Subject: New product: robot-shaped Wi-Fi baby monitor

Hello,

We sell nursery goods online. We want a Wi-Fi baby monitor camera shaped like a friendly toy robot, whose head turns and nods to follow the child. We plan on 100,000 a year.

It will stand on a crowded shelf. Please keep it under 190 mm tall, inside 120 x 120 mm with the arms in any pose, and under 350 g without its lead. It must not tip over on a 10° slope. The head should turn through at least 280° and nod through at least 50°, and turn at 30° a second or better. Parents pose the arms by hand, and the arms must stay put.

Parents need a 1080p picture by day, a usable one of a cot 3 m away in the dark, and talk in both directions. It joins 2.4 GHz Wi-Fi, and records on a microSD card. Card and pin reset must be reachable without tools, but out of sight. It runs day and night in rooms up to 30 °C, at 5 V and 3 W, from our 2 A adapter. The adapter's lead ends in a micro-USB B plug and should go in at the back.

Most of our returns come from rough handling. The boxed product must survive a 1 m drop. People will pick it up by one arm. They will also twist the head by hand against the end of its travel, with about 0.5 N m, and that must not break it.

Our maker is a toy moulder with a small electronics line. Its tools open in a straight line with a few straight slides, and people put everything together by hand with ordinary screwdrivers.

Kind regards,
Product manager, nursery range

---

**Design decisions**

1. **Loads come from hands, not from the camera.** I allow 300 g in all, about 90 g of it in the head. Lifting by one arm is 0.3 x 9.81 = 3 N; with a jerk of three times that, I design the arms for 10 N. The 0.5 N m twist is some fifteen times what a small geared motor gives, so it sizes the neck.

2. **The whole head is the camera, and it nods about its own centre.** A camera moving inside a fixed head would need a window most of the way round to look through 280°. A head that nods from the neck's base swings its centre 37 mm x sin 36° = 22 mm off the axis, and 0.09 x 9.81 x 22 = 19 mN m is most of a small motor's torque. A ball that turns about its centre stays near balance, and keeps an even 1.3 mm gap to the dish in the torso.

3. **The main board sets the size of the head.** With the board in the torso, the sensor's fast video lines would cross two moving joints. With it in the head, only eight plain wires cross the pan joint. The board is 38 mm wide, with a tongue toward the crown that brings the card socket within reach. The tongue's corners lie about 32.0 mm from the head's fore-and-aft axis, where a 2 mm shell of 37 mm radius leaves 32.2 mm. The ball is therefore 74 mm across, and the robot 133 + 37 = 170 mm tall.

4. **One type of motor drives both axes.** A hobby servo usually stops near 180°. A 24BYJ48 geared stepper has no end stop, runs on 5 V and is rated at 34 mN m, of which I count on 30.
   - Pan: friction under the head and neck is about 1.3 N x 0.2 x 5 mm = 1.3 mN m. Reaching 40°/s in 0.1 s takes under 1 mN m more.
   - Tilt: even with its centre of mass 10 mm off the axis, the head needs 0.09 x 9.81 x 10 = 9 mN m.

   Gear friction holds the head, so there is no brake. Each motor finds its zero against a stop and counts steps from there.

   Both motors at full voltage take 2 W, and at night the camera leaves them only 0.5 W. So the firmware runs one at a time, at 0.7 of its voltage: it then takes 0.7 x 0.7 x 1 = 0.5 W and gives about 0.7 x 30 = 21 mN m, still twice what the tilt needs.

5. **The neck has its own bearings.** The pan motor's gearbox shouldn't carry the head. An 8 mm toe runs in the pan mount and a 14 mm journal in the torso's roof, about 16 mm apart, each with 0.1 mm of play all round. At worst the neck leans by 0.2/16, which moves the head's centre about 0.6 mm, inside the 1.3 mm gap. A flange sets the weight down on the mount. The neck's socket is pressed 0.08 mm tight onto the shaft's flats, so it adds no lash.

6. **The harness coils; it has no sliding contacts.** A slip ring would add bulk, wear and a bought part for a head that never needs a full turn. Instead the wires lie round the neck's foot like a clock spring, 1.7 turns at mid-travel and between 1.2 and 2.1 turns at the ends. They then run up a 1.7 mm groove in the stalk. Supply and ground have two cores each, because a contact carries 1 A and the draw could peak at 1.6 A if the firmware's limit failed.

7. **A lug takes the twist.** It meets a block on the pan mount just past 160° each way. At 15.3 mm radius, 0.5 N m is 33 N. The lug is 4.8 mm wide and 2.6 mm high and stands 7.8 mm clear of the foot to that point, so it bends with 33 x 7.8 / 10 = 26 MPa. Acetal yields near 60 MPa, so it bears that, but the lug's sharp root still needs a radius. Acetal also runs well in the plastic bearings.

8. **Nodding ends at 36° up and 24° down.** At 24° down the neck passes within 1 mm of the main board's lower edge. The ends of the neck's slot in the head are the stops.

9. **The processor's heat goes to the back of the head.** It makes 0.7 W. A soft pad of 9 x 9 mm, squeezed to 1 mm, costs 0.7 x 0.001 / (3 x 0.000081) = 3 K. Behind it a bent aluminium plate spreads the heat into the air beside and behind the motor.

10. **Night light must not reach the lens directly.** Six infrared LEDs ring the lens behind one smoked visor. A foam ring round the lens reaches the visor and shuts out their stray light, and a sleeve does the same for the light sensor.

11. **Arms hold by a squeezed rubber ring.** An arm of 7 g needs about 2 mN m to stay up. A 1 mm O-ring, squeezed by a fifth, should give 20 to 50 mN m (an estimate, to be tested). A click joint would hold only in set poses. The elbows are moulded fast, which saves two joints. At 10 N on the end of the fist, the 7 mm shoulder peg bends with 10 x 50 / 33 = 15 MPa.

    From 136° on, a raised fist would run into the visor, which stands 2 mm proud. So a nose on each hub meets a shelf in the chest or the back at 130° either way, and the fist stays 3 mm off the visor however the head turns. The same 10 N turn the arm against its stop with 10 x 50 = 500 N mm. Along the nose's flat, 5.7 mm long and 1.4 mm wide, the pressure rises to 3 x 500 / (1.4 x 5.7 x 5.7) = 33 MPa, and the hub's tab in the arm bends with 500 / 8.5 x 4.7 / 8.1 = 34 MPa. Both lie below the yield of acetal and PC-ABS, about 60 and 50 MPa. How far the 1.6 mm shelf bends under the nose has yet to be worked out; it may have to be thicker.

12. **Big boots keep it upright.** The rubber soles reach 30 mm behind the neck's axis and 32 mm to each side. The centre of mass lies about 90 mm up. With head and arms turned to the rear it may move back by 5 mm, so the robot tips at 25/90, or about 15°.

**Making it**

- At 100,000 a year every plastic piece but the seal label is injection moulded: 22 mouldings of 21 shapes. One hub fits both sides. The crosses on the arms and the dishes at the ankles are part of arm and boot: as trims they would only be glued, and a child could choke on one.
- Head, torso and carrier are PC-ABS, for knocks and warmth. Arms, fists, legs and the pan mount are ABS. Neck, cap and hubs are acetal. The visor is PC and the card cover TPE.
- Head and torso part across the body, legs along it. The halves then open straight, with one slide for the crown's recess and one for the rear shell's hook, and most screws go in from behind or between the boots.
- The heat spreader is stamped and anodised black. Soles, foam ring and seal label are die cut.
- Bought: the boards' components, thermal pad, steppers, lens and holder, speaker, microphone, antenna, plugs, O-rings, a cable tie and 43 tapping screws.

**Putting it together, and opening it again**

1. Build the main board with lens holder and lens. Screw the infrared board to the carrier, then the main board behind it, and add the heat spreader and the foam ring.
2. Lay the harness in the neck, close the cap and screw on the tilt motor.
3. Fit visor, microphone, carrier and card cover to the face. Glue speaker and antenna into the rear shell. Engage the tilt shaft, plug in the leads and close the head.
4. Screw the pan motor to its mount, coil the harness, press the neck on at mid-travel and tie the harness.
5. Close the arms and legs.
6. Screw the mount and legs into the chest and push in the arms. Screw the socket board to the back, plug in both leads and close the back with four screws.

For service, two screws and a push on the hook under the card cover open the head, and four screws open the back. A seal covers one of the four. The neck's press fit is not meant to be undone.

**Check against the brief**

| Target | Verdict |
|---|---|
| Under 190 mm tall | Met: 170 mm |
| Inside 120 x 120 mm | Met: 98 mm wide, about 101 mm deep with one arm forward and one back |
| Under 350 g | Not shown yet: 300 g is an allowance. The pieces' masses are to be added up from the model, and a sample weighed |
| Stable at 10° | Met by calculation: about 15° at worst |
| Turn 280°, nod 50° | Met with the arms in any pose: 320° and 60°. The shoulders' stops keep the fists 3 mm off the visor |
| 30°/s | 40°/s intended; to be tested |
| Arms stay put | To be tested |
| 1080p, speech, Wi-Fi, recording | Parts chosen for it; to be tested |
| Cot at 3 m in the dark | To be tested; the light sensor's thresholds are set on first samples |
| Card and reset without tools | Met for the card, under a tethered cover on the crown. The reset's pinhole is there too, but its switch isn't in the model and must be added to the main board |
| Micro-USB at the back | Met |
| 5 V, 3 W | Missed at night, when the crests of speech briefly reach 0.7 x 5 = 3.5 W. Watching takes about 2 W by day and 2.5 W at night; a motor or the speaker then makes it 0.6 x 5 = 3 W on average, with no margin. The speaker's peaks must come down to 0.1 A, or the buyer must allow the crests, which is still to be asked. With both motors at full voltage, tracking would take about 4 W by day and 4.5 W at night, and speech would add to it. The motors take 4 - 2 = 2 W of that, so the night leaves 3 - (4.5 - 2) = 0.5 W. The firmware holds motors and speaker to it on average, one at a time, and shifts the infrared-cut filter only while they and the LEDs are off. Total draw, torque, speed and loudness are to be tested there |
| 2 A adapter | Met: peaks of about 0.7 A, and 1.6 A if the firmware's limit failed |
| 30 °C rooms, day and night | To be tested; I expect the board near 75 °C |
| Lifting by one arm | About 34 MPa in the hub with the arm at its stop; the shelf to be calculated, and the whole to be tested |
| 0.5 N m at the stop | Lug 26 MPa; the rest of the path, and the ends of the nod, to be tested |
| 1 m boxed drop | To be tested; the box should cradle the head, as the slim neck is the weak point |

My trade-offs:
- Most of the nod is upward, so a high shelf relies on the lens's wide view.
- There is no clutch, so a twist between the stops goes through the gears. A hand that turns the head to its stop does the same, so this stays open: unless the gears prove to stand it, the neck needs a slip clutch.
- The head turns and nods by turns, and stands still while the robot speaks.
- The 3 W rest on the firmware. If its limit failed, the draw could peak at 1.6 A, above the fast 1.5 A fuse. The circuit needs a current limit of its own against that.
- The neck's slot and the speaker grille are open to dust.

design.py (build123d, millimetres) builds the pieces and their assembly, and ends with product, the parts list, where each made piece names the folder of its shop programs. Its other words: bodies: what moves as one, the first standing still; joins: how the copies of a body hold; joints: a tree, each at 0 in the pose drawn; holds_by: the pair that keeps a setting, or hand, or load; stops: copies that meet at the end of a range; cables: drawn only; order: each copy with the way it comes from, and how far; show: about six seconds of the product at work; in_place: wound, tied or threaded where it sits; yearly: how many are made in a year; spec: the ratings, loads, sizes and flows of such a product; drives: what moves each axis; tools: tool points with their payload. Part 1 of 3:

FILE: design.py
"""Wi-Fi pan-tilt baby monitor in the shape of a toy robot. It faces +y; its right arm is at +x."""

import functools
import math
from bisect import bisect
from itertools import accumulate

from build123d import *


# ---- General
WALL, RIB, DRAFT = 2.0, 1.1, 0.6
SIDES = (1, -1)
SCREW = dict(d=2.0, head=3.8, pilot=1.6, clear=2.3, boss=4.4, well=4.5, tube=6.6)
SMALL_SCREW = dict(d=1.7, head=3.2, pilot=1.35, clear=2.0, boss=3.7, well=3.8, tube=5.8)

# ---- Axes and pose
HEAD_Z, SHOULDER_Z = 133, 82.5
NOD = -2.5
SWING = {1: 49, -1: 39}
PAN, TILT_UP, TILT_DOWN = 160, 36, 24  # 320 degrees of pan and 60 of tilt
ARM_TURN = 130  # each way, from hanging; past 133 degrees the thumb would come within 1 mm of the visor's path

# ---- Head, from its centre
HEAD_R, VISOR_R = 37, 39
HEAD_IN = HEAD_R - WALL
VISOR_END, VISOR_FLARE = 6.3, 26
LIP, LIP_LENGTH = 0.95, 1.5
SLOT_W, SLOT_PLAY = 10, 0.3
HEAD_SCREWS = [(s * 21.8, -22.8) for s in SIDES]
GRILLE_HOLE, GRILLE = 1.1, [(1.75, 3, 30), (3.75, 12, 0), (6.05, 12, 0), (7.45, 12, 13.5), (8.9, 12, 24.5)]  # radius, holes, first angle
HATCH_W, HATCH_Y, HATCH_DEPTH = 28, (3, 16), 1.0  # the card cover on the crown
STUD_AT, STUD_D, STUD_Z = (-10.7, 11), 2.4, 29.8  # the stud that keeps the cover shut
TETHER_AT, TETHER_SLOT, TETHER, ANCHOR_W, ANCHOR_Z = (9.5, 5.5), (3.2, 1.6), (2.8, 1.3), 6.4, (22.6, 26.2)
CHUTE_W, CHUTE_Y, CHUTE_Z, GUIDE_W, GUIDE_Z = 17.2, 8.3, 31.25, 4.2, 29.4  # what leads card and reset pin down from the crown
CARD_SLOT, CARD_Y, FUNNEL, NAIL_NOTCH = (11.4, 1.2), 11.5, 30, (7, 3.6)  # for a microSD card, 11 wide and 0.7 thick
PINHOLE_D, PINHOLE_Y = 1.2, 11.85
HOOK_W, HOOK_Y, HOOK_Z, HOOK_T, BARB = 7, (6, 8.2), 32.7, 1.2, 0.95
WINDOW_D = 38.8
VISOR_PEGS, PEG_D = [(s * 29, 0) for s in SIDES], 2
MIC_AT, MIC_Y, MIC_D, MIC_H = (-12.5, -26), 14, 6, 3
SPEAKER_D, SPEAKER_Y = 28, -30.5
SHELF_Z, SHELF_Y, ANTENNA = 26.5, -5, (22, 10, 0.3)

# ---- Camera, along y from the head's centre
BOARD_W, BOARD_T, BOARD_Y = 38, 1.2, 13.7
BOARD_HOLES = [(x, z) for x in (-17, 17) for z in (-17, 17)]
TONGUES = [(25, 28.8), (16.6, 31.05)]  # width and top
HOLDER_HOLES = [(-10, 0), (10, 0)]
HOLDER_BASE, HOLDER_H, LENS_D, LENS_Y = 6.8, 12.3, 13, (20.5, 28, 35)
CARD_AT, CARD_SOCKET, RESET_AT = (-0.4, 22.4), (13.85, 16.15, 1.68), (10, 27)
CHIP_AT, CHIP, PAD_T, PAD_SQUEEZE = (2, -8), (9, 9, 0.9), 1.25, 0.2  # the thermal pad is drawn as sold; the heat spreader squeezes it by that share
SPREADER_T, SPREADER_BEND, SPREADER_X, SPREADER_Y = 1, 1, 17.6, BOARD_Y - BOARD_T - CHIP[2] - (1 - PAD_SQUEEZE) * PAD_T  # its web ends at x, where the wing bends back
SPREADER_HOLES, WING_H = [(15, s * 21.4) for s in SIDES], 18.6
WEB = [(-4, 13.5, 2), (8, 13.5, 2), (12.4, WING_H, 2), (12.4, 24, 0), (SPREADER_X, 24, 0)]  # upper half: x, z and corner radius
WING, WING_SLOT = [(28, WING_H, 3), (34.6, 9.5, 3), (34.6, 3.2, 2)], 5.4  # upper half: length from the bend, z and corner radius; the tilt shaft's slot ends there
RADIO_AT, RADIO, COAX_AT, COAX_Y = (0, 21.5), (13, 12, 1.8), (-10.4, 25.5), 1.8
FLANGE_Y, MASK_Y, COLLAR_Y, CUP_R = (18.5, 20), (29.8, 31.2), 33.3, 18.9
CARRIER_SCREWS = [(x, z) for x in (-23.3, 23.3) for z in (-9.5, 9.5)]
FORK_X, FORK_T, FORK_H = 20, 3, 11
RING_D, RING_HOLE, RING_T, RING_Y = 34, 14, 1.0, 27
LED_R, LED_ANGLES, SENSOR_ANGLE, SLEEVE_D, SLEEVE_BORE = 14, (-38, 0, 38, 218, 180, 142), 244, 5.6, (3.6, 2.4)
RING_HOLES, RING_LEAD, RING_PITCH = [(0, -13.3), (0, 13.3)], (-5.2, 8.6), 1.8
BAFFLE_D, BAFFLE_HOLE, BAFFLE_T = 21, LENS_D - 0.1, 4
# Molex PicoBlade headers of 1.25 pitch: ways, place, angle
PITCH, HEADER_W, HEADER_H = 1.25, 3.2, 5.2
REAR_HEADERS = {"harness": (8, (-15.5, -8.2), 90), "tilt": (5, (-15.5, 8.3), 90), "speaker": (2, (-10.5, 11), 90), "microphone": (2, (-10.3, -14.5), 90),
                "ring": (3, (-10.5, 19.6), 90)}
FRONT_HEADERS = {"filter": (2, (11.5, -8), 90)}

# ---- 24BYJ48 geared stepper, from the middle of its shaft on its face
CAN_D, CAN_L, CAN_OFFSET, EARS, EAR_T = 24, 19, 7, 31, 0.8
SHAFT_D, SHAFT_L, FLATS, FLATS_L = 5, 10, 3, 6
FLATS_PRESS, SHAFT_PLAY = 0.08, 0.3
COVER_W, COVER_R = 12, 14
EAR_AT = [(s * EARS / 2, CAN_OFFSET) for s in SIDES]
TILT_FACE, PAN_FACE = FORK_X - 0.1 - (SHAFT_L - FLATS_L), 75

# ---- Neck
NECK_W, NECK_DEPTH, NECK_WALL = 8, 7, 1.5
LID_X, LID_TOP = NECK_WALL - NECK_W / 2, -18.2  # the lid's seam lies at the stalk's corners
JOURNAL_D, JOURNAL_Z, JOURNAL_PLAY = 14, (93.3, 95.3), 0.1  # the upper bearing, in the torso's roof
TOE_D, TOE_Z, THRUST_D, THRUST_T = 8, 76.9, 13, 1.5  # the lower bearing, in the pan mount
COLLAR_D, FOOT_L, FOOT_Z, FOOT_SCREW = 17, 15, (87.4, 92.2), (4.4, 89.8)
LUG_W, LUG_H = 4.8, 2.6
PIVOT_D, CRADLE_R = 5, CAN_D / 2 + 0.2
CORE_D, BUNCH = 0.7, (3.15, 1.3)  # a core of AWG 30, and the harness's eight in two rows
WAY_X, WAY_W, ROOT_Y = (-2.1, 1.3), 1.7, -5.05  # the harness's groove up the stalk, and where it enters the foot
EXIT_AT, EXIT_PLAY = (-1.7, -20.3), 0.4  # the cap's window, which passes the harness's plug
PEG_HOLE, PEG_SLOT, PEG_DEPTH, CAP_CLEAR = 1.5, 1.8, 4.4, 2.6  # the seats of the cap's pegs, and the holes for its upper screws

# ---- Pan mount
MOUNT_W, MOUNT_FRONT, MOUNT_Z, MOUNT_RIB_X, MOUNT_NOTCH = 28, 19.5, (77.2, 79.2), 11, 2.5
BOWL_R, BOWL_WALL, BOWL_TOP, MOUNT_BOSS_Z = 16, 1.4, 87, 82.5  # the harness lies in the bowl like a clock's spring
MOUNT_SCREWS, MOUNT_EAR, MOUNT_EAR_Y = [(s * 15.7, 69.5) for s in SIDES], (5.4, 2.4), 1
TIE_ANGLE, TIE_R, TIE_Z, TIE_TAB, TIE_BAND = 215, 12, 74.8, (1.6, 3.4, 4.8), (2.5, 0.8)

# ---- Torso. Rows: height, x from and to, y from and to, fullness (2 is an ellipse), slope of the section along y
TORSO = [(40.5, -14, 14, -12, 14, 2.8, 0), (42.5, -18, 18, -16.5, 19, 2.8, 0), (45, -21, 21, -19.2, 22, 2.8, 0), (48, -22.6, 22.6, -20.6, 23.4, 2.8, 0),
         (51, -23, 23, -20.9, 23.7, 2.8, 0), (55.5, -22.3, 22.3, -20.3, 23.5, 2.8, 0), (60, -22.5, 22.5, -20.4, 23.9, 2.8, 0), (65, -23.2, 23.2, -20.6, 24.4, 2.8, 0),
         (71, -24.6, 24.6, -20.8, 24.9, 2.8, 0), (77, -26.2, 26.2, -21, 25.2, 2.9, 0), (83, -26.8, 26.8, -21, 25.2, 3, 0), (88, -26.3, 26.3, -20.7, 24.8, 3.1, 0),
         (92, -24.7, 24.7, -19.3, 23.2, 3.1, 0), (94.5, -22.2, 22.2, -17, 20.5, 3, 0), (96, -18.5, 18.5, -14, 17, 2.8, 0), (96.8, -10, 10, -9, 10, 2.2, 0)]
DISH_R, CEILING_Z = 38.3, 93.6
HIP_Z, HIP_X = 47.6, 14.3
ARCH = [(1.6, 41.8), (4, 42.3), (7.5, 44.4), (11, HIP_Z), (32, HIP_Z)]
RELIEF, LINE_W, BELT_W, LOUVRE_W = 0.45, 0.2, 0.6, 1.2  # depth of the grooves, and width of their floors
CHEST_LINE = [(9.5, 95.9), (9.5, 93.8), (4.3, 90.2), (4.1, 73.3), (7.9, 69.3), (6.6, 53.4)]
BACK_LINE = [(10, 95.9), (10, 94), (4.8, 90.8), (4.5, 74.4), (7.2, 70.6), (6.6, 53.4)]
COLLAR_LINE = (5, 7.5, 10, 12.5)  # both run on over the shoulder, through these depths, into the dish under the head
BELT_Z, BELT_RISE, BELT_H = 52.3, 2.4, {1: 2.2, -1: 3.6}
BUCKLE_D, BUCKLE_Z, BUCKLE_Y, BUCKLE_DISH, BUCKLE_SPOKES = 7.5, 51.4, 24.8, 4.6, 8
LOUVRES, LOUVRE_RUN = [(10, 64.9), (9.7, 61.1), (9.3, 57.3)], (6.2, 2.2)
PAD_R, PAD_H, SHOULDER_X, SHOULDER_RINGS = 11, 0.8, 28.4, (8.3, 6.3)
UPPER_SCREWS, LOWER_SCREWS = [(s * 20.3, 91) for s in SIDES], [(s * 15.7, 62.3) for s in SIDES]
SEAL_D, SEAL_T, SEAL_Y, SEAL_ANGLE = 7.5, 0.3, -16.75, 29
USB_Z, USB = 62.2, (7.5, 2.5, 7.4)  # micro-USB B receptacle
SOCKET_BOARD, SOCKET_BOARD_Y, SOCKET_HOLES = (23, 21), -12.6, [(s * 8.3, 0) for s in SIDES]
SOCKET_HEADERS = {"harness": (8, (-4.6, -8)), "pan": (5, (6.5, -8))}
TENON, TENON_H, TENON_SEAT_Y, HIP_SCREW_Z = (6, 10), (2.4, 7.8), 1, 52.6  # its front part rises to take a screw
HIP_SCREWS, HIP_PAD = [(s * HIP_X, HIP_SCREW_Z) for s in SIDES], (13, 15)  # the pad's inner edge and length

# ---- Shoulder hub, along x
HUB_R, HUB_X = 5, 29.6
HUB_PEG_D, HUB_FLANGE_D, HUB_FLANGE_X = 7, 10, (23.1, 25.5)
ARM_STOP, ARM_STOP_X = (5.2, 7.7), (21.8, 23.2)  # the nose that stops the arm: its flats and its tip, from the axis
O_RING_D, O_RING_CORD, O_RING_X, O_RING_SQUEEZE = 5, 1, 20.6, 0.2
GROOVE_D, GROOVE_W, GROOVE_LIP_D = 5.2, 1.3, 6.2
O_RING_SEAT, O_RING_PLATE, HORN_L = GROOVE_D + 2 * (1 - O_RING_SQUEEZE) * O_RING_CORD, 1.6, 2.2
TAB_ROOT, TAB_W, TAB_T = (32.8, -3.4), 5.4, 3

# ---- Right arm, hanging from the shoulder's axis: rows run down it
ARM_WALL = 1.8
UPPER_ARM = [(-3.3, 33.3, 34.5, -0.4, 0.9, 2, 0), (-2.2, 31.7, 36.1, -1.9, 3.7, 2.1, 0), (1, 30.2, 38.4, -4.2, 6.2, 2.3, 0), (6, 29.3, 40.7, -7.2, 7.2, 2.5, 0),
             (10.5, 29.3, 42, -8.4, 7.3, 2.6, 0), (13, 29.5, 42.4, -8, 7.2, 2.6, 0), (15, 30.1, 42.3, -5.4, 7, 2.6, 0), (16.8, 31.3, 41.4, -3.2, 6.3, 2.6, 0), (18.2, 33, 40, -2, 4.4, 2.6, 0)]
FOREARM = [(17.3, 32, 41.8, -5.5, 5.5, 2.6, 0), (19.5, 30.2, 44, -7.9, 7.9, 2.7, 0), (23, 29.4, 45.8, -9, 9, 2.8, 0), (30, 29.5, 47.2, -9.2, 9.2, 2.8, 0),
           (36, 30.1, 47.1, -8.8, 8.8, 2.8, 0), (41, 30.7, 45.8, -8.2, 8.2, 2.8, 0), (42.8, 31.2, 44.6, -7.6, 7.6, 2.8, 0)]
ARM_SCREWS = [(35, -7.8), (38.5, -28.3)]
KNUCKLE_AT, KNUCKLE_W, KNUCKLE_D = (35.4, -3.2, -16.2), 5.4, 8.6
ELBOW_BOSS_Z, ELBOW_BOSS_X = -10.3, 42.9
ELBOW_WAY_X, ELBOW_WAY = 36.4, {1: 2.8, -1: 1}
FIELD_X, FIELD_Z, FIELD_DEPTH = 40, -25.5, 0.6
BANDS, BAND_W, BAND_X = (-28.8, -32.4, -36), 2.2, 36.3
WRIST_Z, WRIST_X = -42.8, 37.8
FIST_X, FIST_DEPTH, FIST_L, FINGER_JOINTS = (31, 43.6), 14.6, 7.4, (33.8, 37, 40.2)
WRIST_NECK, WRIST_HEAD, WRIST_L = (7.2, 8.8), 9.2, (1.9, 3.3)
THUMB_AT, THUMB, THUMB_ANGLE, THUMB_Y = (33.4, -43), (11, 4), 40, (4, 10.2)
CROSS_Z, CROSS_T, CROSS_W = -35.6, 0.8, 3.8

# ---- Right leg; a crease lies between one list of rows and the next
SOLE_T, SOLE_PAD = 0.5, (28, 63, 12)
LEG = [[(SOLE_T - 0.1, 1.8, 34.2, -32.9, 35.3, 3.5, 0), (1.3, 1, 35, -33.7, 36.1, 3.5, 0)],
       [(7.8, 1.1, 34.8, -33.4, 35.7, 3.5, -0.015)],
       [(10.5, 1.4, 34.2, -32.4, 33.6, 3.5, 0.03), (13.2, 2.1, 33.2, -30, 28.5, 3.6, 0.08), (14.8, 3, 32.2, -27, 22, 4.1, 0.105), (15.3, 3.9, 31.2, -24.6, 16.6, 5, 0.105)],
       [(17.5, 4.1, 30.8, -23.8, 16.2, 5, 0.11)],
       [(18, 3.1, 31.8, -25, 17.2, 5, 0.11)],
       [(25, 3.7, 29.9, -20, 16, 4.8, 0.06), (32, 4.4, 27.8, -15, 14.3, 4.5, 0)],
       [(34.5, 5.2, 26.8, -13.1, 11.3, 4, -0.05), (36.4, 9.5, 22.5, -10, 7.5, 3.4, -0.05)],
       [(38.2, 7.7, 23.6, -11.5, 10.4, 3, -0.05)],
       [(42.5, 8.8, 22.8, -10.8, 10.1, 3, 0), (HIP_Z - 0.25, 11, 21.8, -9.8, 9.5, 3, 0)],
       [(HIP_Z - 0.05, 13.5, 15.1, -4, 4, 3, 0)]]
# The room follows the skin at the wall's thickness
LEG_ROOM = [(2, 3.6, 32.4, -31.1, 33.5, 3.6, 0), (6.5, 3.7, 32.2, -31, 33.3, 3.6, 0), (9.3, 3.8, 31.8, -29.9, 30.8, 3.8, 0.04), (11.3, 4.2, 31.2, -27.6, 26.5, 4.2, 0.08),
            (12.6, 4.6, 30.6, -24.4, 19.1, 5.5, 0.1), (14.3, 6.1, 28.9, -22.3, 14.5, 5.5, 0.11), (20.5, 6.1, 28.3, -20, 14, 5.5, 0.1), (25, 6.2, 27.3, -17, 13.5, 5.5, 0.06),
            (30.6, 6.7, 25.6, -12.9, 11.8, 5.5, 0), (33, 7.4, 24.5, -11.2, 8.5, 3.9, -0.04), (35, 11.6, 20.4, -8, 5.4, 4.3, -0.05), (37, 11.9, 20.1, -7.6, 5.2, 4.3, -0.05),
            (40, 10.7, 20.6, -8.7, 7.8, 3.3, -0.03), (46.5, 12.2, 19.4, -7.6, 7.1, 3.3, 0)]
LEG_SEAM = [(18, -20), (18, 21), (17.2, 32), (16.2, 35), (16, 38), (HIP_X, 41), (HIP_X, 80)]
KNEE = (6, 10.4, 33.5, 38.3)  # width, front, from and to height
DISC_AT, DISC_D, DISC_T, DISC_LEAN = (32.3, -10.8, 17.6), 12.6, 1.2, 15  # the round dish at the ankle
LEG_SCREWS, LEG_PILOTS = [(-17.5, 10), (9, 10), (-1, 27)], (12.4, 13.4, 9)  # the pilots core their bosses down to the wall
LEG_WALL, BOOT_RIBS = 2.5, (-9, 0, 22)


# ---------------------------------------------------------------- Sculpted bodies

def ease(t):
    t = min(max(t, 0), 1)
    return t * t * (3 - 2 * t)


def evenly(rows, count):
    """Rows at even steps, on curves that pass through the given ones and never overshoot them."""
    run = [0, *accumulate(math.hypot(b[0] - a[0], max(abs(v - u) for u, v in zip(a[1:5], b[1:5]))) for a, b in zip(rows, rows[1:]))]
    rates = [[(v - u) / (t - s) for u, v in zip(a, b)] for a, b, s, t in zip(rows, rows[1:], run, run[1:])]
    slopes = [rates[0], *([2 * p * q / (p + q) if p * q > 0 else 0 for p, q in zip(a, b)] for a, b in zip(rates, rates[1:])), rates[-1]]
    out = []
    for i in range(count):
        s = run[-1] * i / (count - 1)
        k = min(bisect(run, s), len(rates)) - 1
        h = run[k + 1] - run[k]
        t = (s - run[k]) / h
        out.append([a + (b - a) * ease(t) + h * t * (1 - t) * ((1 - t) * p - t * q) for a, b, p, q in zip(rows[k], rows[k + 1], slopes[k], slopes[k + 1])])
    return out


def inset(rows, depth):
    """The rows of the surface that lies depth inside the given one (outside, if negative)."""
    fine, out = evenly(rows, 240), []
    for row in fine:
        if fine[0][0] + depth <= row[0] <= fine[-1][0] - depth:
            near = [(q, math.copysign(math.sqrt(depth**2 - (q[0] - row[0]) ** 2), depth)) for q in fine if abs(q[0] - row[0]) < abs(depth)]
            edges = [way * (max if depth > 0 else min)(way * q[i] + d for q, d in near) for i, way in ((1, 1), (2, -1), (3, 1), (4, -1))]
            out.append([row[0], *edges, *row[5:]])
    return out


def section(row, count, form):
    """The closed outline of one row: a superellipse, rounded a little more for draft."""
    height, x0, x1, y0, y1, n, slope = row
    middle = (y0 + y1) / 2 if form is None else 0
    points = []
    for k in range(count):
        c, s = math.cos(turn := math.tau * (k / count - 0.25)), math.sin(turn)
        if form is None:
            c, s = s, -c
        r = 0.9 * (abs(c) ** n + abs(s) ** n) ** (-1 / n) + 0.1
        y = middle + (y1 - middle if s > 0 else middle - y0) * r * s
        point = ((x0 + x1) / 2 + (x1 - x0) / 2 * r * c, y, height + slope * y)
        points.append(Vector(form(*point) if form else point))
    return Wire([Edge.make_spline(points, periodic=True, parameters=list(range(count + 1)))])


def hull(rows, depth=0, form=None, steps=12, count=32):
    """A smooth solid through rows. With form, which moves each point, it is widest at y = 0."""
    return Solid.make_loft([section(row, count, form) for row in evenly(inset(rows, depth) if depth else rows, steps)])


def creased_hull(parts, count=40):
    """A solid through lists of rows, each of which goes on from the last row before it."""
    lists = [parts[0], *([a[-1], *b] for a, b in zip(parts, parts[1:]))]
    lofts = [hull(rows, steps=2 if len(rows) == 2 else 2 * len(rows), count=count) for rows in lists]
    sides = [face for loft_ in lofts for face in loft_.faces() if face.geom_type != GeomType.PLANE]
    caps = [Face(section(row, count, None)) for row in (parts[0][0], parts[-1][-1])]
    return Solid(Shell(sides + caps)).fix()


def chest_plates(x, y, z):
    """Two breast plates swell from the torso's front, above an edge that rises toward the shoulders."""
    edge = 70 + 9 * (max(abs(x) - 7, 0) / 16) ** 2
    return x, y + 1.3 * ease((z - edge) / 4.5) * ease((94 - z) / 14) * ease((abs(x) - 2) / 6) * ease(y / 16), z


def upright(x, y, z):
    return x, y, z


def hanging(x, y, z):
    return x, y, -z


# ---------------------------------------------------------------- Features that recur

BASE = (Align.CENTER, Align.CENTER, Align.MIN)
LEAN = math.tan(math.radians(DRAFT))
CUT, KEEP = Mode.SUBTRACT, Mode.INTERSECT


def across_y(y, way, points):
    """Places at (x, z) in the plane y, whose z points toward way * y."""
    return Locations([Plane((x, y, z), (1, 0, 0), (0, way, 0)) for x, z in points])


def across_x(x, way, points):
    """Places at (y, z) in the plane x, whose z points toward way * x."""
    return Locations([Plane((x, y, z), (0, 1, 0), (way, 0, 0)) for y, z in points])


def post(d, length, mode=Mode.ADD):
    """A round boss or well that widens from its tip by the draft."""
    Cone(d / 2, d / 2 + LEAN * length, length, align=BASE, mode=mode)


def rib(width, height, length, mode=Mode.ADD):
    """A rib that widens from its tip by the draft."""
    grow = LEAN * length
    Wedge(width, length, height, -grow, -grow, width + grow, height + grow, rotation=(90, 0, 0), align=(Align.CENTER, Align.MIN, Align.CENTER), mode=mode)


def bore(d, depth):
    Cylinder(d / 2, depth, align=BASE, mode=CUT)


def pilot(screw, depth):
    """The hole that a tapping screw cuts its thread in, with a lead-in."""
    mouth = screw["pilot"] / 2 + 0.03
    Cone(mouth, mouth - LEAN * depth, depth, align=BASE, mode=CUT)
    Cone(screw["d"] / 2 + 0.1, screw["pilot"] / 2, 0.3, align=BASE, mode=CUT)


def between(low, high, plane=Plane.YZ):
    """All between two heights; it narrows for draft on both sides of the plane's origin."""
    with BuildPart() as slab:
        with BuildSketch(plane):
            Polygon(*mirrored([(0, low), (50, low + 50 * LEAN), (50, high - 50 * LEAN), (0, high)]), align=None)
        extrude(amount=60, both=True)
    return slab.part


def mirrored(points):
    """A half outline, completed across x = 0."""
    return [*points, *((-x, z) for x, z in reversed(points) if x)]


def band(points, width):
    """The outline of a strip along a line of points."""
    ways = [(Vector(b) - Vector(a)).normalized() for a, b in zip(points, points[1:])]
    across = [Vector(-(u + v).Y, (u + v).X) * (width / 2 / (1 + u.dot(v))) for u, v in zip([ways[0], *ways], [*ways, ways[-1]])]
    return [*(Vector(p) + a for p, a in zip(points, across)), *(Vector(p) - a for p, a in zip(points[::-1], across[::-1]))][::-1]


def polar(radius, angle):
    return radius * math.cos(math.radians(angle)), radius * math.sin(math.radians(angle))


def plug_length(ways):
    return (ways - 1) * PITCH + 3


def ball(radius, mode=Mode.ADD):
    """A sphere whose poles lie on y."""
    Sphere(radius, rotation=(90, 0, 45), mode=mode)


# ---------------------------------------------------------------- Head

def neck_slot(way, angle):
    """The room that the neck sweeps, up to its end toward way * y."""
    end = way * (NECK_DEPTH / 2 + SLOT_PLAY)
    with BuildPart() as slot:
        with BuildSketch(Plane(Rot(way * angle, 0, 0) * Pos(0, 0, -HEAD_R - 2))) as plan:
            Polygon(*mirrored([(SLOT_W / 2, end), (SLOT_W / 2 + 0.6, end - way * 40)])[::-way], align=None)
            fillet(plan.vertices().group_by(Axis.Y)[-(way > 0)], 3)
        extrude(amount=18)
    return slot.part


def hatch_outline(play=0.0):
    with BuildSketch() as outline:
        with Locations((0, sum(HATCH_Y) / 2)):
            RectangleRounded(HATCH_W - 2 * play, HATCH_Y[1] - HATCH_Y[0] - 2 * play, 1.2)
    return outline.sketch


def hatch_recess():
    """The crown's recess, and the ways through its floor for card, reset pin, stud, tether and hook."""
    with BuildPart() as recess:
        extrude(hatch_outline(), HEAD_R + 1)
        ball(HEAD_R - HATCH_DEPTH, CUT)
        with BuildSketch(Plane.XY.offset(GUIDE_Z - 0.4)):
            with Locations((0, CARD_Y)):
                Rectangle(*CARD_SLOT)
                RectangleRounded(*NAIL_NOTCH, 1)
            with Locations((RESET_AT[0], PINHOLE_Y)):
                Circle(PINHOLE_D / 2)
            with Locations(STUD_AT):
                Circle(STUD_D / 2)
            with Locations(TETHER_AT):
                Rectangle(*TETHER_SLOT)
            with Locations((0, sum(HOOK_Y) / 2)):
                Rectangle(HOOK_W + 0.6, HOOK_Y[1] - HOOK_Y[0])
        extrude(amount=HEAD_R - GUIDE_Z)
        with BuildSketch(Plane.XY.offset(CHUTE_Z + 0.5)):  # the funnel
            with Locations((0, CARD_Y)):
                Rectangle(*CARD_SLOT)
        extrude(amount=4, taper=-FUNNEL)
        with Locations((RESET_AT[0], PINHOLE_Y, CHUTE_Z + 0.5)):
            Cone(PINHOLE_D / 2, PINHOLE_D / 2 + 0.9, 1.8, align=BASE)
    return recess.part


def make_face_shell():
    with BuildPart() as room:
        ball(HEAD_IN)
        with across_y(0, 1, [(0, 0)]):  # the rebate for the rear shell's lip
            Cylinder(HEAD_IN + LIP + 0.05, LIP_LENGTH + 0.2, align=BASE)
        with across_y(0, 1, HEAD_SCREWS):  # these bosses meet the rear shell's wells on the parting
            post(SCREW["boss"], 22, CUT)
        for x, z in HEAD_SCREWS:  # webs tie the bosses to the wall
            with across_y(2, 1, [(x, z)]), Locations(Rot(0, 0, math.degrees(math.atan2(-z, x))) * Pos(3.5, 0)):
                rib(5, 2.4, 18, CUT)
        with across_y(FLANGE_Y[1], 1, CARRIER_SCREWS):
            post(SCREW["boss"], 8, CUT)
        with across_y(MIC_Y - MIC_H, 1, [MIC_AT]):
            post(MIC_D + 2 * RIB, 16, CUT)
        with across_y(CHUTE_Y, 1, [(0, CHUTE_Z + 3)]):  # the chute ends just over the card socket's mouth
            rib(CHUTE_W + 1, 6, 10, CUT)
        with across_y(CHUTE_Y + 0.2, 1, [(s * (CHUTE_W + GUIDE_W) / 2, GUIDE_Z + 3) for s in SIDES]):  # the guides of reset pin and stud
            rib(GUIDE_W, 6, 10, CUT)
    with BuildPart() as pocket:
        with across_y(MIC_Y - MIC_H, 1, [MIC_AT]):
            Cylinder(MIC_D / 2, MIC_H, align=BASE)
            Cone(MIC_D / 2 - 0.7, MIC_D / 2 - 0.9, 16, align=BASE)
        ball(HEAD_IN, KEEP)
    with BuildPart() as shell:
        ball(HEAD_R)
        split(bisect_by=Plane.XZ, keep=Keep.BOTTOM)
        add([room.part, pocket.part], mode=CUT)
        with across_y(HEAD_IN - 8, 1, [(0, 0)]):
            post(WINDOW_D, 12, CUT)
        add([neck_slot(1, TILT_DOWN), hatch_recess()], mode=CUT)
        with across_y(0, 1, HEAD_SCREWS):
            pilot(SCREW, 12)
        with across_y(FLANGE_Y[1], 1, CARRIER_SCREWS):
            pilot(SCREW, 5.1)
        with across_y(15, 1, VISOR_PEGS):
            bore(PEG_D + 0.15, 12)
        with across_y(MIC_Y, 1, [MIC_AT]):
            bore(1, 12)
    return shell.part


def hook():
    """The tongue that catches in the crown of the face shell"""
    top = HOOK_Z + HOOK_T
    with BuildPart() as tongue:
        with BuildSketch(Plane.YZ):
            Polygon((-13, HOOK_Z - 0.2), (HOOK_Y[1] - 0.2, HOOK_Z), (HOOK_Y[1] - 0.2, top - 0.2), (HOOK_Y[0] + 0.65, top + BARB), (HOOK_Y[0] + 0.2, top + BARB),
                    (HOOK_Y[0] + 0.2, top), (0, top), (0, HEAD_IN + 0.4), (-9, top + 0.3), align=None)
        extrude(amount=HOOK_W / 2, both=True)
    return tongue.part


def grille_holes():
    return [polar(radius, first + 360 * k / holes) for radius, holes, first in GRILLE for k in range(holes)]


def make_rear_shell():
    with BuildPart() as room:
        ball(HEAD_IN)
        with across_y(0, -1, HEAD_SCREWS):
            post(SCREW["tube"], 22, CUT)
        for x, z in HEAD_SCREWS:  # the wells are joined to the wall
            with across_y(0, -1, [(x, z)]), Locations(Rot(0, 0, math.degrees(math.atan2(z, x))) * Pos(3, 0)):
                rib(5, 4.4, 18, CUT)
        with across_y(-(SHAFT_D + SHAFT_PLAY) / 2, -1, [(s * (FORK_X + 8.4), 0) for s in SIDES]):  # these ribs close the carrier's forks
            rib(16, 1, 28, CUT)
        with across_y(SHELF_Y, -1, [(0, SHELF_Z + 0.55)]):  # the antenna's shelf
            rib(50, 1.1, 20, CUT)
    with BuildPart() as shell:
        ball(HEAD_R)
        split(bisect_by=Plane.XZ, keep=Keep.TOP)
        add(room.part, mode=CUT)
        with BuildSketch(Plane.XY):
            with Locations((HEAD_IN, 0)):  # the lip
                Polygon((0, 0), (LIP, 0), (LIP, LIP_LENGTH - 0.3), (LIP - 0.3, LIP_LENGTH), (0, LIP_LENGTH), align=None)
            with Locations((SPEAKER_D / 2, SPEAKER_Y)):  # the speaker's seat
                Polygon((-1.1, -2.8), (1.3, -1.6), (1.2, 2.4), (0.4, 2.4), (0.1, 2.1), (0.1, 0), (-1.1, 0), align=None)
        revolve(axis=Axis.Y)
        with across_y(0, 1, [(0, HEAD_IN)]):
            Box(HOOK_W + 3, 4, LIP_LENGTH, align=BASE, mode=CUT)
        add(hook())
        add(neck_slot(-1, TILT_UP), mode=CUT)
        with across_y(-WALL, -1, HEAD_SCREWS):
            post(SCREW["well"] - 0.3, 24, CUT)
        with across_y(0, -1, HEAD_SCREWS):
            bore(SCREW["clear"], WALL)
        with across_y(SPEAKER_Y, -1, grille_holes()):
            bore(GRILLE_HOLE, 8)
    return shell.part


def visor_band():
    with BuildPart() as wedge:
        with BuildSketch(Plane.YZ) as side:
            reach = VISOR_R + 1
            flare = VISOR_END + reach * math.tan(math.radians(VISOR_FLARE))
            Polygon((0, -VISOR_END), (reach, -flare), (reach, flare), (0, VISOR_END), align=None)
            fillet(side.vertices().group_by(Axis.X)[0], 2)
        extrude(amount=reach, both=True)
    return wedge.part


def make_visor():
    with BuildPart() as visor:
        Sphere(VISOR_R, rotation=(0, 0, -90))
        Sphere(HEAD_R + 0.1, rotation=(0, 0, -90), mode=CUT)
        add(visor_band(), mode=KEEP)
        with across_y(19.5, 1, VISOR_PEGS):
            Cylinder(PEG_D / 2, 5.2, align=BASE)
    return visor.part


def make_card_cover():
    """A stud keeps it shut. Its tether is pulled through the crown once, and then hangs on its anchor."""
    with BuildPart() as cover:
        extrude(hatch_outline(0.25), HEAD_R + 1)
        with Locations((-HATCH_W / 2 - 1, sum(HATCH_Y) / 2)):  # a notch for the nail
            bore(5.5, HEAD_R)
        ball(HEAD_R - HATCH_DEPTH + 0.02, CUT)
        with Locations((*STUD_AT, STUD_Z)):
            Cone(STUD_D / 2 - 0.35, STUD_D / 2 + 0.1, 0.8, align=BASE)
        with Locations((*STUD_AT, STUD_Z + 0.8)):
            Cylinder(STUD_D / 2 + 0.1, 5, align=BASE)
        with BuildSketch(Plane.XZ.offset(-TETHER_AT[1])):
            with Locations((TETHER_AT[0], 0)):
                strap, root, (tip, shoulder) = TETHER[0] / 2, TETHER_SLOT[0] / 2 + 0.1, ANCHOR_Z
                Polygon(*mirrored([(strap - 0.5, tip), (ANCHOR_W / 2, shoulder - 0.8), (ANCHOR_W / 2, shoulder), (strap, shoulder), (strap, HEAD_IN - 3.4),
                                   (root, HEAD_IN - 2.4), (root, HEAD_R)]), align=None)
        extrude(amount=TETHER[1] / 2, both=True)
        ball(HEAD_R, KEEP)
    return cover.part


def sensor_sleeve():
    """Keeps the LEDs' light from the light sensor, all the way from its board to the visor."""
    start = RING_Y + RING_T
    with BuildPart() as sleeve:
        with across_y(start, 1, [polar(LED_R, SENSOR_ANGLE)]):
            Cylinder(SLEEVE_D / 2, MASK_Y[1] - start, align=BASE)
        with across_y(MASK_Y[1], 1, [polar(LED_R, SENSOR_ANGLE)]):
            Cone(SLEEVE_D / 2 - 0.2, SLEEVE_D / 2 - 0.6, 5, align=BASE)
        ball(HEAD_R - 0.1, KEEP)
    return sleeve.part


def make_carrier():
    """Holds both boards and the heat spreader, masks them behind the visor, and takes the tilt drive in its right fork"""
    with BuildPart() as carrier:
        with BuildSketch(Plane.XZ.offset(-FLANGE_Y[1])):
            RectangleRounded(BOARD_W + 1.6, BOARD_W + 1.6, 2.8)
            RectangleRounded(52, 24.4, 2.7)
            with Locations((SPREADER_HOLES[0][0], 0)):
                SlotCenterToCenter(2 * SPREADER_HOLES[0][1], SMALL_SCREW["boss"] + 0.5, rotation=90)
            Circle(CUP_R - 1.3, mode=CUT)
        extrude(amount=FLANGE_Y[1] - FLANGE_Y[0])
        with BuildSketch(Plane.XY):
            hole, collar = LENS_D / 2 + 0.25, BAFFLE_D / 2
            Polygon((CUP_R - 1.3, FLANGE_Y[1]), (CUP_R + 0.2, FLANGE_Y[1]), (CUP_R, MASK_Y[1]), (collar, MASK_Y[1]), (collar, COLLAR_Y), (hole, COLLAR_Y),
                    (hole, COLLAR_Y - 1.4), (collar - 1.4, COLLAR_Y - 1.4), (collar - 1.4, MASK_Y[0]), (CUP_R - 1.5, MASK_Y[0]), align=None)
        revolve(axis=Axis.Y)
        with across_y(BOARD_Y, 1, BOARD_HOLES):
            post(SMALL_SCREW["boss"] + 0.3, FLANGE_Y[0] - BOARD_Y)
            pilot(SMALL_SCREW, FLANGE_Y[1] - BOARD_Y)
        with across_y(SPREADER_Y, 1, SPREADER_HOLES):
            post(SMALL_SCREW["boss"], FLANGE_Y[0] - SPREADER_Y)
            pilot(SMALL_SCREW, FLANGE_Y[1] - SPREADER_Y)
        with across_y(RING_Y + RING_T, 1, RING_HOLES):
            Cylinder(SMALL_SCREW["boss"] / 2, 5.3, align=BASE)
            pilot(SMALL_SCREW, 5.3)
        with across_y(-5, 1, [(s * (FORK_X + FORK_T / 2 + 0.25), 0) for s in SIDES]):
            rib(FORK_T, FORK_H, FLANGE_Y[0] + 5)
        with across_y(5, 1, [(s * (FORK_X + 3.8), 0) for s in SIDES]):
            rib(3.6, RIB, FLANGE_Y[0] - 5)
        for side, width, draft in ((1, FLATS - FLATS_PRESS, 0), (-1, PIVOT_D + SHAFT_PLAY - 0.1, 0.06)):  # the right fork pinches the flats
            with BuildSketch(Plane.YZ.offset(side * (FORK_X + FORK_T / 2 + 0.25))):
                floor = (SHAFT_D + SHAFT_PLAY) / 2
                Polygon(*[(y, z) for z, y in mirrored([(width / 2, floor), (width / 2 + draft, -floor + 0.5), (width / 2 + 0.6, -5)])], align=None)
            extrude(amount=2, both=True, mode=CUT)
        with across_y(FLANGE_Y[0], 1, CARRIER_SCREWS):
            bore(SCREW["clear"], 2)
        with across_y(MASK_Y[0], 1, [polar(LED_R, angle) for angle in LED_ANGLES]):
            bore(4.6, 2)
        add(sensor_sleeve())
        with across_y(RING_Y + RING_T, 1, [polar(LED_R, SENSOR_ANGLE)]):
            Cone(SLEEVE_BORE[0] / 2, SLEEVE_BORE[1] / 2, 7.5, align=BASE, mode=CUT)
    return carrier.part


def make_main_board():
    with BuildPart() as board:
        with BuildSketch() as outline:
            Rectangle(BOARD_W, BOARD_W)
            for tongue in TONGUES:
                Rectangle(*tongue, align=(Align.CENTER, Align.MIN))
            fillet(outline.vertices(), 0.6)
            with Locations(BOARD_HOLES + HOLDER_HOLES):
                Circle(SMALL_SCREW["clear"] / 2, mode=CUT)
        extrude(amount=BOARD_T)
    return board.part


def make_infrared_board():
    with BuildPart() as board:
        with BuildSketch():
            Circle(RING_D / 2)
            Circle(RING_HOLE / 2, mode=CUT)
            with Locations(RING_HOLES):
                Circle(SMALL_SCREW["clear"] / 2, mode=CUT)
        extrude(amount=RING_T)
    return board.part


def make_socket_board():
    with BuildPart() as board:
        with BuildSketch():
            RectangleRounded(*SOCKET_BOARD, 1)
            with Locations(SOCKET_HOLES):
                Circle(SMALL_SCREW["clear"] / 2, mode=CUT)
        extrude(amount=BOARD_T)
    return board.part


def make_lens_baffle():
    with BuildPart() as ring:
        Cylinder(BAFFLE_D / 2, BAFFLE_T, align=BASE)
        bore(BAFFLE_HOLE, BAFFLE_T)
    return ring.part


def rounded_polygon(corners):
    """A face through corners at x and y, each rounded by its radius."""
    with BuildSketch() as outline:
        Polygon(*[corner[:2] for corner in corners], align=None)
        for x, y, radius in corners:
            if radius:
                fillet(outline.vertices().sort_by_distance((x, y, 0))[0], radius)
    return outline.sketch


def both_sides(half):
    """The corners of an outline's upper half, completed across y = 0, against the clock."""
    return [*((x, -y, radius) for x, y, radius in half), *half[::-1]]


def wing_corners():
    slot = WING[-1][1]
    return both_sides([(0, WING_H, 0), *WING, (WING_SLOT, slot, slot - 0.2)])


def make_heat_spreader():
    """Its web lies on the processor's pad, and its wing sheds the heat to the cool back of the head"""
    reach = SPREADER_BEND + SPREADER_T
    with BuildPart() as plate:
        with BuildSketch():
            add(rounded_polygon(both_sides(WEB)))
            with Locations(SPREADER_HOLES):
                Circle(SMALL_SCREW["clear"] / 2, mode=CUT)
        extrude(amount=SPREADER_T)
        with BuildSketch(Plane.YZ.offset(SPREADER_X)):
            Rectangle(2 * WING_H, SPREADER_T, align=(Align.CENTER, Align.MIN))
        revolve(axis=Axis((SPREADER_X, 0, reach), (0, -1, 0)), revolution_arc=90)
        with BuildSketch(Plane((SPREADER_X + reach, 0, reach), (0, 0, 1), (-1, 0, 0))):
            add(rounded_polygon(wing_corners()))
        extrude(amount=SPREADER_T)
    return plate.part


# ---------------------------------------------------------------- Neck, from the head's centre

CAP_FLOOR, NECK_PILOT = CAN_L - TILT_FACE + 0.3, 6.8
TILT_EARS = [(-y, z) for z, y in EAR_AT]
FOOT_LOW, FOOT_HIGH = (z - HEAD_Z for z in FOOT_Z)
FOOT_SCREW_AT, NECK_PEGS = (FOOT_SCREW[0], FOOT_SCREW[1] - HEAD_Z), [(0, FOOT_LOW + 1.7), (3.6, FOOT_HIGH + 0.7), (-6.3, LID_TOP - 1.6)]
JAW_W, JAW_H = BUNCH[1] + 0.1, 1


def neck_room():
    """The harness's way: in at the foot's underside, up a narrow groove in the stalk, and out under the motor."""
    half, near, far = WAY_W / 2, ROOT_Y + JAW_W / 2, ROOT_Y - JAW_W / 2
    with BuildPart() as room:
        with BuildSketch(Plane.YZ.offset(WAY_X[1])):
            Polygon((far, FOOT_LOW - 1), (near, FOOT_LOW - 1), (near, FOOT_LOW + JAW_H), (-3.4, FOOT_LOW + 2.5), (half, FOOT_LOW + 4.4), (half, -29), (0.3, -13.6), (-4, -14.2),
                    (-4, -22), (-half, -30.5), (-half, FOOT_LOW + 7.2), (far, FOOT_LOW + 3.6), align=None)
        extrude(amount=WAY_X[1] - LID_X, dir=(-1, 0, 0), taper=-DRAFT)
    return room.part


def shaft_socket():
    """The socket that is pressed onto the pan motor's flats, with a lead-in at its mouth and at each flat."""
    mouth, flats, top = (z - HEAD_Z for z in (TOE_Z, PAN_FACE + SHAFT_L - FLATS_L + 0.4, FOOT_Z[0] - 0.4))
    loose, tight, half = (SHAFT_D + SHAFT_PLAY) / 2, (SHAFT_D - FLATS_PRESS) / 2, (FLATS - FLATS_PRESS) / 2
    with BuildPart() as socket:
        with BuildSketch(Plane.YZ):
            Polygon((0, mouth), (loose + 0.3, mouth), (loose, mouth + 0.3), (loose, flats), (tight, flats + 1), (tight, top), (0, top), align=None)
        revolve(axis=Axis.Z)
        with BuildSketch(Plane.YZ):
            Polygon(*mirrored([(SHAFT_D, mouth), (SHAFT_D, flats), (half + 0.6, flats), (half, flats + 1), (half, top)]), align=None)
        extrude(amount=SHAFT_D, both=True, mode=KEEP)
    return socket.part


@functools.cache
def neck_stalk():
    """What neck and cap share: the foot with its collar and journal, and the stalk."""
    low, high = (z - HEAD_Z for z in JOURNAL_Z)
    with BuildPart() as stalk:
        with BuildSketch(Plane.YZ):
            r, collar = JOURNAL_D / 2, COLLAR_D / 2
            Polygon((0, FOOT_HIGH - 0.15), (collar, FOOT_HIGH), (collar, low - 0.3), (collar - 0.5, low), (r, low), (r, high - 0.3), (r - 0.3, high), (0, high + 0.15), align=None)
        revolve(axis=Axis.Z)
        with BuildSketch(Plane.XY.offset(FOOT_LOW)):
            RectangleRounded(NECK_W, FOOT_L, 0.4)
        extrude(amount=FOOT_HIGH - FOOT_LOW + 0.2)
        with BuildSketch(Plane.XY.offset(high)):
            RectangleRounded(NECK_W, NECK_DEPTH, 2.4)
        extrude(amount=-28 - high)
        with BuildSketch(Plane.YZ):
            Polygon((NECK_DEPTH / 2, -29), (2, -12), (-9, -12), (-9, -18), (-NECK_DEPTH / 2, -31), (NECK_DEPTH / 2, -31), align=None)
        extrude(amount=NECK_W / 2, both=True, taper=1)
        add(neck_room(), mode=CUT)
        with across_x(-5, 1, [(-CAN_OFFSET, 0)]):
            bore(2 * CRADLE_R + 1, 10)
    return stalk.part


def cover_gap():
    with BuildPart() as gap:
        with across_x(-TILT_FACE + CAN_L - 6.5, 1, [(-CAN_OFFSET - CRADLE_R, 0)]):
            rib(8, COVER_W + 0.6, 20)
    return gap.part


def neck_side(play=0.0):
    """The neck's share of what both have. Below the cradle it is nearly all, and the cap is only a lid."""
    with BuildPart() as side:
        with BuildSketch(Plane.XZ):
            step, sole = LID_TOP + play, FOOT_LOW + play
            Polygon((0, HEAD_R), (0, step), (LID_X, step), (LID_X, sole), (-HEAD_R, sole), (-HEAD_R, -HEAD_Z), (HEAD_R, -HEAD_Z), (HEAD_R, HEAD_R), align=None)
        extrude(amount=HEAD_R, both=True)
    return side.part


def make_neck():
    toe, thrust = TOE_Z - HEAD_Z, MOUNT_Z[1] - HEAD_Z
    with BuildPart() as neck:
        add(neck_stalk())
        add(neck_side(), mode=KEEP)
        with BuildSketch(Plane.YZ):  # the toe runs in the pan mount, and the flange sets the head's weight down on it
            r, flange = TOE_D / 2, THRUST_D / 2
            Polygon((0, toe), (r - 0.3, toe), (r, toe + 0.3), (r, thrust), (flange, thrust), (flange, thrust + THRUST_T - 0.1), (r, thrust + THRUST_T),
                    (r, FOOT_LOW), (0, FOOT_LOW), align=None)
        revolve(axis=Axis.Z)
        with Locations((0, FOOT_L / 2 - 1, FOOT_LOW)):  # the lug of the pan stop
            Box(LUG_W, BOWL_R - FOOT_L / 2 + 1, LUG_H, align=(Align.CENTER, Align.MIN, Align.MIN))
        add(shaft_socket(), mode=CUT)
        with across_x(9, -1, [(-CAN_OFFSET, 0)]):
            post(2 * (CRADLE_R + NECK_WALL), 9)
        with across_x(TILT_FACE - EAR_T, -1, TILT_EARS):
            post(SCREW["boss"], TILT_FACE - EAR_T)
            pilot(SCREW, NECK_PILOT)
        with across_x(0, 1, TILT_EARS):
            pilot(SCREW, NECK_PILOT)
        with across_x(0, 1, [(-CAN_OFFSET, 0)]):
            post(2 * CRADLE_R, 9, CUT)
        add(cover_gap(), mode=CUT)
        with across_x(LID_X, 1, [FOOT_SCREW_AT]):
            pilot(SCREW, NECK_W / 2 - LID_X)
        with across_x(LID_X, 1, NECK_PEGS[:1]):
            bore(PEG_HOLE, PEG_DEPTH)
        with BuildSketch(Plane.YZ.offset(LID_X)), Locations(NECK_PEGS[1:]):  # the upper pegs' slots let neck and cap shrink unequally
            SlotOverall(PEG_SLOT, PEG_HOLE, rotation=90)
        extrude(amount=PEG_DEPTH, mode=CUT)
    return neck.part


def make_neck_cap():
    floor = CAP_FLOOR
    with BuildPart() as cap:
        add(neck_stalk())
        add(neck_side(0.1), mode=CUT)
        with across_x(LID_X, 1, [(0, FOOT_LOW + 7.4)]):  # the tongue keys the lid into the groove
            Box(WAY_W - 0.1, 7.5, WAY_X[0] - LID_X, align=(Align.CENTER, Align.MIN, Align.MIN))
        with across_x(LID_X, 1, [(ROOT_Y, FOOT_LOW + 0.1)]):  # the foot's screw draws this jaw onto the harness
            Box(JAW_W - 0.1, JAW_H, WAY_X[1] - LID_X - BUNCH[0] + 0.15, align=(Align.CENTER, Align.MIN, Align.MIN))
        with across_x(-floor - NECK_WALL, 1, [(-CAN_OFFSET, 0)]):
            post(2 * (CRADLE_R + NECK_WALL), floor + NECK_WALL)
        with across_x(-floor - NECK_WALL, 1, TILT_EARS):
            post(SCREW["boss"] + 0.2, floor + NECK_WALL)
            post(CAP_CLEAR, 6, CUT)
        with across_x(-floor, 1, [(-CAN_OFFSET, 0)]):
            post(2 * CRADLE_R, floor, CUT)
        add(cover_gap(), mode=CUT)
        with across_x(-FORK_X - 0.1, 1, [(0, 0)]):
            post(8, FORK_X - floor - 1)
        with across_x(-FORK_X - 4, 1, [(0, 0)]):  # the tilt pivot
            post(PIVOT_D, 4)
        chamfer(cap.edges().sort_by(Axis.X)[0], 0.4)
        with across_x(-FORK_X + 1.4, 1, [(0, 0)]):
            post(5, FORK_X, CUT)
        with across_x(-FORK_X - 2.6, 1, [(0, 0)]):
            post(2.2, 4.1, CUT)
        with across_x(0, -1, [EXIT_AT]):  # the harness leaves here
            Box(HEADER_W + EXIT_PLAY, plug_length(REAR_HEADERS["harness"][0]) + EXIT_PLAY, 6, align=BASE, mode=CUT)
        with across_x(LID_X, -1, [FOOT_SCREW_AT]):
            bore(SCREW["clear"], NECK_WALL)
        with across_x(LID_X, 1, NECK_PEGS):
            Cone(0.72, 0.62, 1.8, align=BASE)
    return cap.part


TIE_PLACE = Rot(0, 0, TIE_ANGLE) * Pos(TIE_R, 0, TIE_Z)
MOUNT_SEAT = [MOUNT_EAR_Y + s * (MOUNT_EAR[1] / 2 + 0.03) for s in SIDES]  # front and rear face of the ears, at their screws

def make_pan_mount():
    """Carries the neck's toe and the harness's coil on top, and the pan motor below"""
    under, top = MOUNT_Z
    ear_x, ear_z = MOUNT_SCREWS[0]
    with BuildPart() as mount:
        with BuildSketch(Plane.XY.offset(under)):
            Circle(BOWL_R + 0.2)
            with Locations((0, MOUNT_FRONT)):
                RectangleRounded(MOUNT_W, MOUNT_FRONT - CAN_OFFSET, 1, align=(Align.CENTER, Align.MAX))
            with Locations((0, CAN_OFFSET + 3)):
                RectangleRounded(2 * ear_x + MOUNT_EAR[0] + 0.4, CAN_OFFSET + 4.4, 1, align=(Align.CENTER, Align.MAX))
            with Locations([(s * MOUNT_RIB_X, MOUNT_FRONT) for s in SIDES]):  # these notches find the chest's ribs
                Polygon(*mirrored([(RIB / 2 + 0.15, -MOUNT_NOTCH), (RIB / 2 + 0.15, -0.8), (RIB / 2 + 0.75, 0)]), align=None, mode=CUT)
        extrude(amount=top - under)
        with BuildSketch(Plane.XZ):
            Polygon((BOWL_R - BOWL_WALL - 0.1, top), (BOWL_R + 0.1, top), (BOWL_R, BOWL_TOP), (BOWL_R - BOWL_WALL, BOWL_TOP), align=None)
        revolve(axis=Axis.Z)
        with BuildSketch(Plane.XY.offset(BOWL_TOP)):  # the pan stop: the lug's flanks meet it just past the range
            flank = [Vector(-LUG_W / 2, y).rotate(Axis.Z, PAN + 0.5) for y in (BOWL_R - 3, BOWL_R + 1)]
            Polygon(*mirrored([(p.X, p.Y) for p in flank]), align=None)
            Circle(BOWL_R, mode=KEEP)
            Circle(BOWL_R - BOWL_WALL, mode=CUT)
        extrude(amount=FOOT_Z[0] + LUG_H - BOWL_TOP, dir=(0, 0, 1))
        with Locations((0, 0, PAN_FACE + 0.3)):  # one bore pilots the motor's hub and bears the neck's toe
            post(TOE_D + 3, under - PAN_FACE - 0.3)
            bore(TOE_D + 2 * JOURNAL_PLAY, top - PAN_FACE)
        chamfer([e for e in mount.edges().filter_by(GeomType.CIRCLE) if e.radius < TOE_D / 2 + 0.5 and e.is_closed], 0.3)
        with Locations([Pos(x, y, MOUNT_BOSS_Z) * Rot(180, 0, 0) for x, y in EAR_AT]):
            post(SCREW["boss"], MOUNT_BOSS_Z - top)
        with Locations([(x, y, PAN_FACE) for x, y in EAR_AT]):
            post(SCREW["boss"], under - PAN_FACE)
            pilot(SCREW, MOUNT_BOSS_Z - PAN_FACE)
        with Locations([(x, MOUNT_EAR_Y, z - MOUNT_EAR[0] / 2) for x, z in MOUNT_SCREWS]):
            rib(*MOUNT_EAR, under - ear_z + MOUNT_EAR[0] / 2)
        with across_y(MOUNT_SEAT[1] - 0.5, 1, MOUNT_SCREWS):
            bore(SCREW["clear"], MOUNT_EAR[1] + 1)
        with Locations(TIE_PLACE * Pos(-TIE_TAB[0] / 2, 0, -TIE_TAB[2] / 2)):  # the harness is tied to this tab
            rib(TIE_TAB[0] - 0.06, TIE_TAB[1] - 0.06, under - TIE_Z + TIE_TAB[2] / 2)
        with Locations(TIE_PLACE * Pos(3.05, 0, 0)):  # and is laid in through this notch
            Box(6, TIE_TAB[1] + 0.6, top - TIE_Z, align=BASE, mode=CUT)
        with Locations(TIE_PLACE * Pos(3.2, 0, top - TIE_Z)):
            rib(6, TIE_TAB[1] + 0.6, BOWL_TOP - top, CUT)
    return mount.part


# ---------------------------------------------------------------- Torso

def hip_arch(lift, lean):
    """What lies under the hips; it leans from the parting for draft."""
    with BuildPart() as arch:
        for y in (-30, 0, 30):
            with BuildSketch(Plane.XZ.offset(y)):
                Polygon(*mirrored([*((x, z + lift + lean * abs(y)) for x, z in ARCH), (ARCH[-1][0], 30)]), align=None)
        loft(ruled=True)
    return arch.part


@functools.cache
def torso_hull(depth=0):
    return hull(TORSO, depth, upright, steps=20) if depth else hull(TORSO, 0, chest_plates, steps=36, count=48)


def on_torso(start, way):
    """Where a line from inside the torso meets its skin, and the skin's normal there."""
    return max(torso_hull().find_intersection_points(Axis(start, way)), key=lambda hit: hit[0].dot(Vector(way)))


def groove(hits, floor):
    """A groove with sloping flanks that follows the skin through those places."""
    points = [point for point, _ in hits]
    ways = [(b - a).normalized() for a, b in zip(points, points[1:])]
    with BuildPart() as tool:
        for (point, normal), before, after in zip(hits, [ways[0], *ways], [*ways, ways[-1]]):
            with BuildSketch(Plane(point, (before + after).cross(normal), before + after)):
                Polygon(*mirrored([(floor / 2 + RELIEF + 0.25, -0.45), (floor / 2, RELIEF)]), align=None)
        loft(ruled=True)
    return tool.part


def panel_line(corners, way, floor, over=()):
    """A groove along corners at x and z, on the half toward way * y. It starts on top, at the depths in over."""
    places = [Vector(corners[0])]
    for end in map(Vector, corners[1:]):
        start, steps = places[-1], math.ceil((end - places[-1]).length / (3.5 if end.Y < SHOULDER_Z else 2.5))
        places += [start + (end - start) * (k / steps) for k in range(1, steps + 1)]
    top = [on_torso((corners[0][0], way * y, SHOULDER_Z), (0, 0, 1)) for y in over]
    return groove(top + [on_torso((p.X, 0, p.Y), (0, way, 0)) for p in places], floor)


def belt_line(way, drop, floor):
    """An edge of the belt, which rises toward the flanks."""
    return groove([on_torso((0, 0, BELT_Z - drop + BELT_RISE * math.cos(math.radians(a)) ** 2), (*polar(1, way * a), 0)) for a in range(-6, 187, 8)], floor)


def torso_relief(way):
    """The panel lines, louvres and belt lines that are sunk into the half toward way * y."""
    right = [panel_line(CHEST_LINE if way > 0 else BACK_LINE, way, LINE_W, COLLAR_LINE)]
    if way > 0:
        right += [panel_line([(x, z), (x + LOUVRE_RUN[0], z + LOUVRE_RUN[1])], way, LOUVRE_W) for x, z in LOUVRES]
    return [*right, *(tool.mirror(Plane.YZ) for tool in right), belt_line(way, 0, BELT_W), belt_line(way, BELT_H[way], LINE_W)]


def shoulder_pads():
    with BuildPart() as pads:
        with BuildSketch(Plane.YZ):
            with Locations((0, SHOULDER_Z - 0.5)):
                Circle(PAD_R)
            with BuildLine():  # the wings over the shoulder
                wing = [(12.4, SHOULDER_Z + 6), (0, SHOULDER_Z + 11.2), (-12.4, SHOULDER_Z + 6)]
                ThreePointArc(*wing)
                Polyline(wing[0], (0, SHOULDER_Z - 2), wing[-1])
            make_face()
        extrude(amount=30, both=True)
        add(torso_hull(-PAD_H), mode=KEEP)
        with BuildSketch(Plane.XZ):
            with Locations((0, SHOULDER_Z)):
                outer, inner = SHOULDER_RINGS
                Polygon(*mirrored([(SHOULDER_X + 0.1, 0), (SHOULDER_X, inner - 0.3), (SHOULDER_X - 0.4, inner), (SHOULDER_X - 0.5, outer - 0.4), (SHOULDER_X - 3, outer + 1.2)]), align=None)
        revolve(axis=Axis((0, 0, SHOULDER_Z), (1, 0, 0)))
    return pads.part


@functools.cache
def torso_skin():
    with BuildPart() as skin:
        add(torso_hull())
        add(shoulder_pads())
        with Locations((0, 0, HEAD_Z)):
            Sphere(DISH_R, rotation=(0, 90, 0), mode=CUT)
        add(hip_arch(0, LEAN), mode=CUT)
    return skin.part


def torso_body(depth):
    """The plain torso, depth inside its skin."""
    with BuildPart() as body:
        add(torso_hull(depth))
        add(hip_arch(depth + 0.05 * depth, LEAN * (depth > 1)), mode=CUT)
        add(between(0, CEILING_Z + WALL - depth), mode=KEEP)
    return body.part


def torso_room(way):
    """The room in the half toward way * y, round the ribs that both halves have"""
    with BuildPart() as room:
        add(torso_body(WALL))
        with BuildSketch(Plane.XZ), Locations((0, SHOULDER_Z)):  # the seats of the hubs' flanges
            Polygon(*mirrored([(HUB_FLANGE_X[1] + 0.2, 0), (HUB_FLANGE_X[1] + 0.08, HUB_FLANGE_D / 2 + 0.5)]), align=None)
        revolve(axis=Axis((0, 0, SHOULDER_Z), (1, 0, 0)))
        with across_y(-0.5 if way > 0 else -HORN_L - 0.1, way, [(s * O_RING_X, SHOULDER_Z + 1) for s in SIDES]):  # these plates squeeze the O-rings
            rib(O_RING_PLATE, 13, 22, CUT)
        with across_y(-0.5 * way, way, [(s * 23.3, SHOULDER_Z + ARM_STOP[0] + O_RING_PLATE / 2 + 0.085) for s in SIDES]):  # the hubs' noses meet these shelves
            rib(6, O_RING_PLATE, 22, CUT)
    return room.part
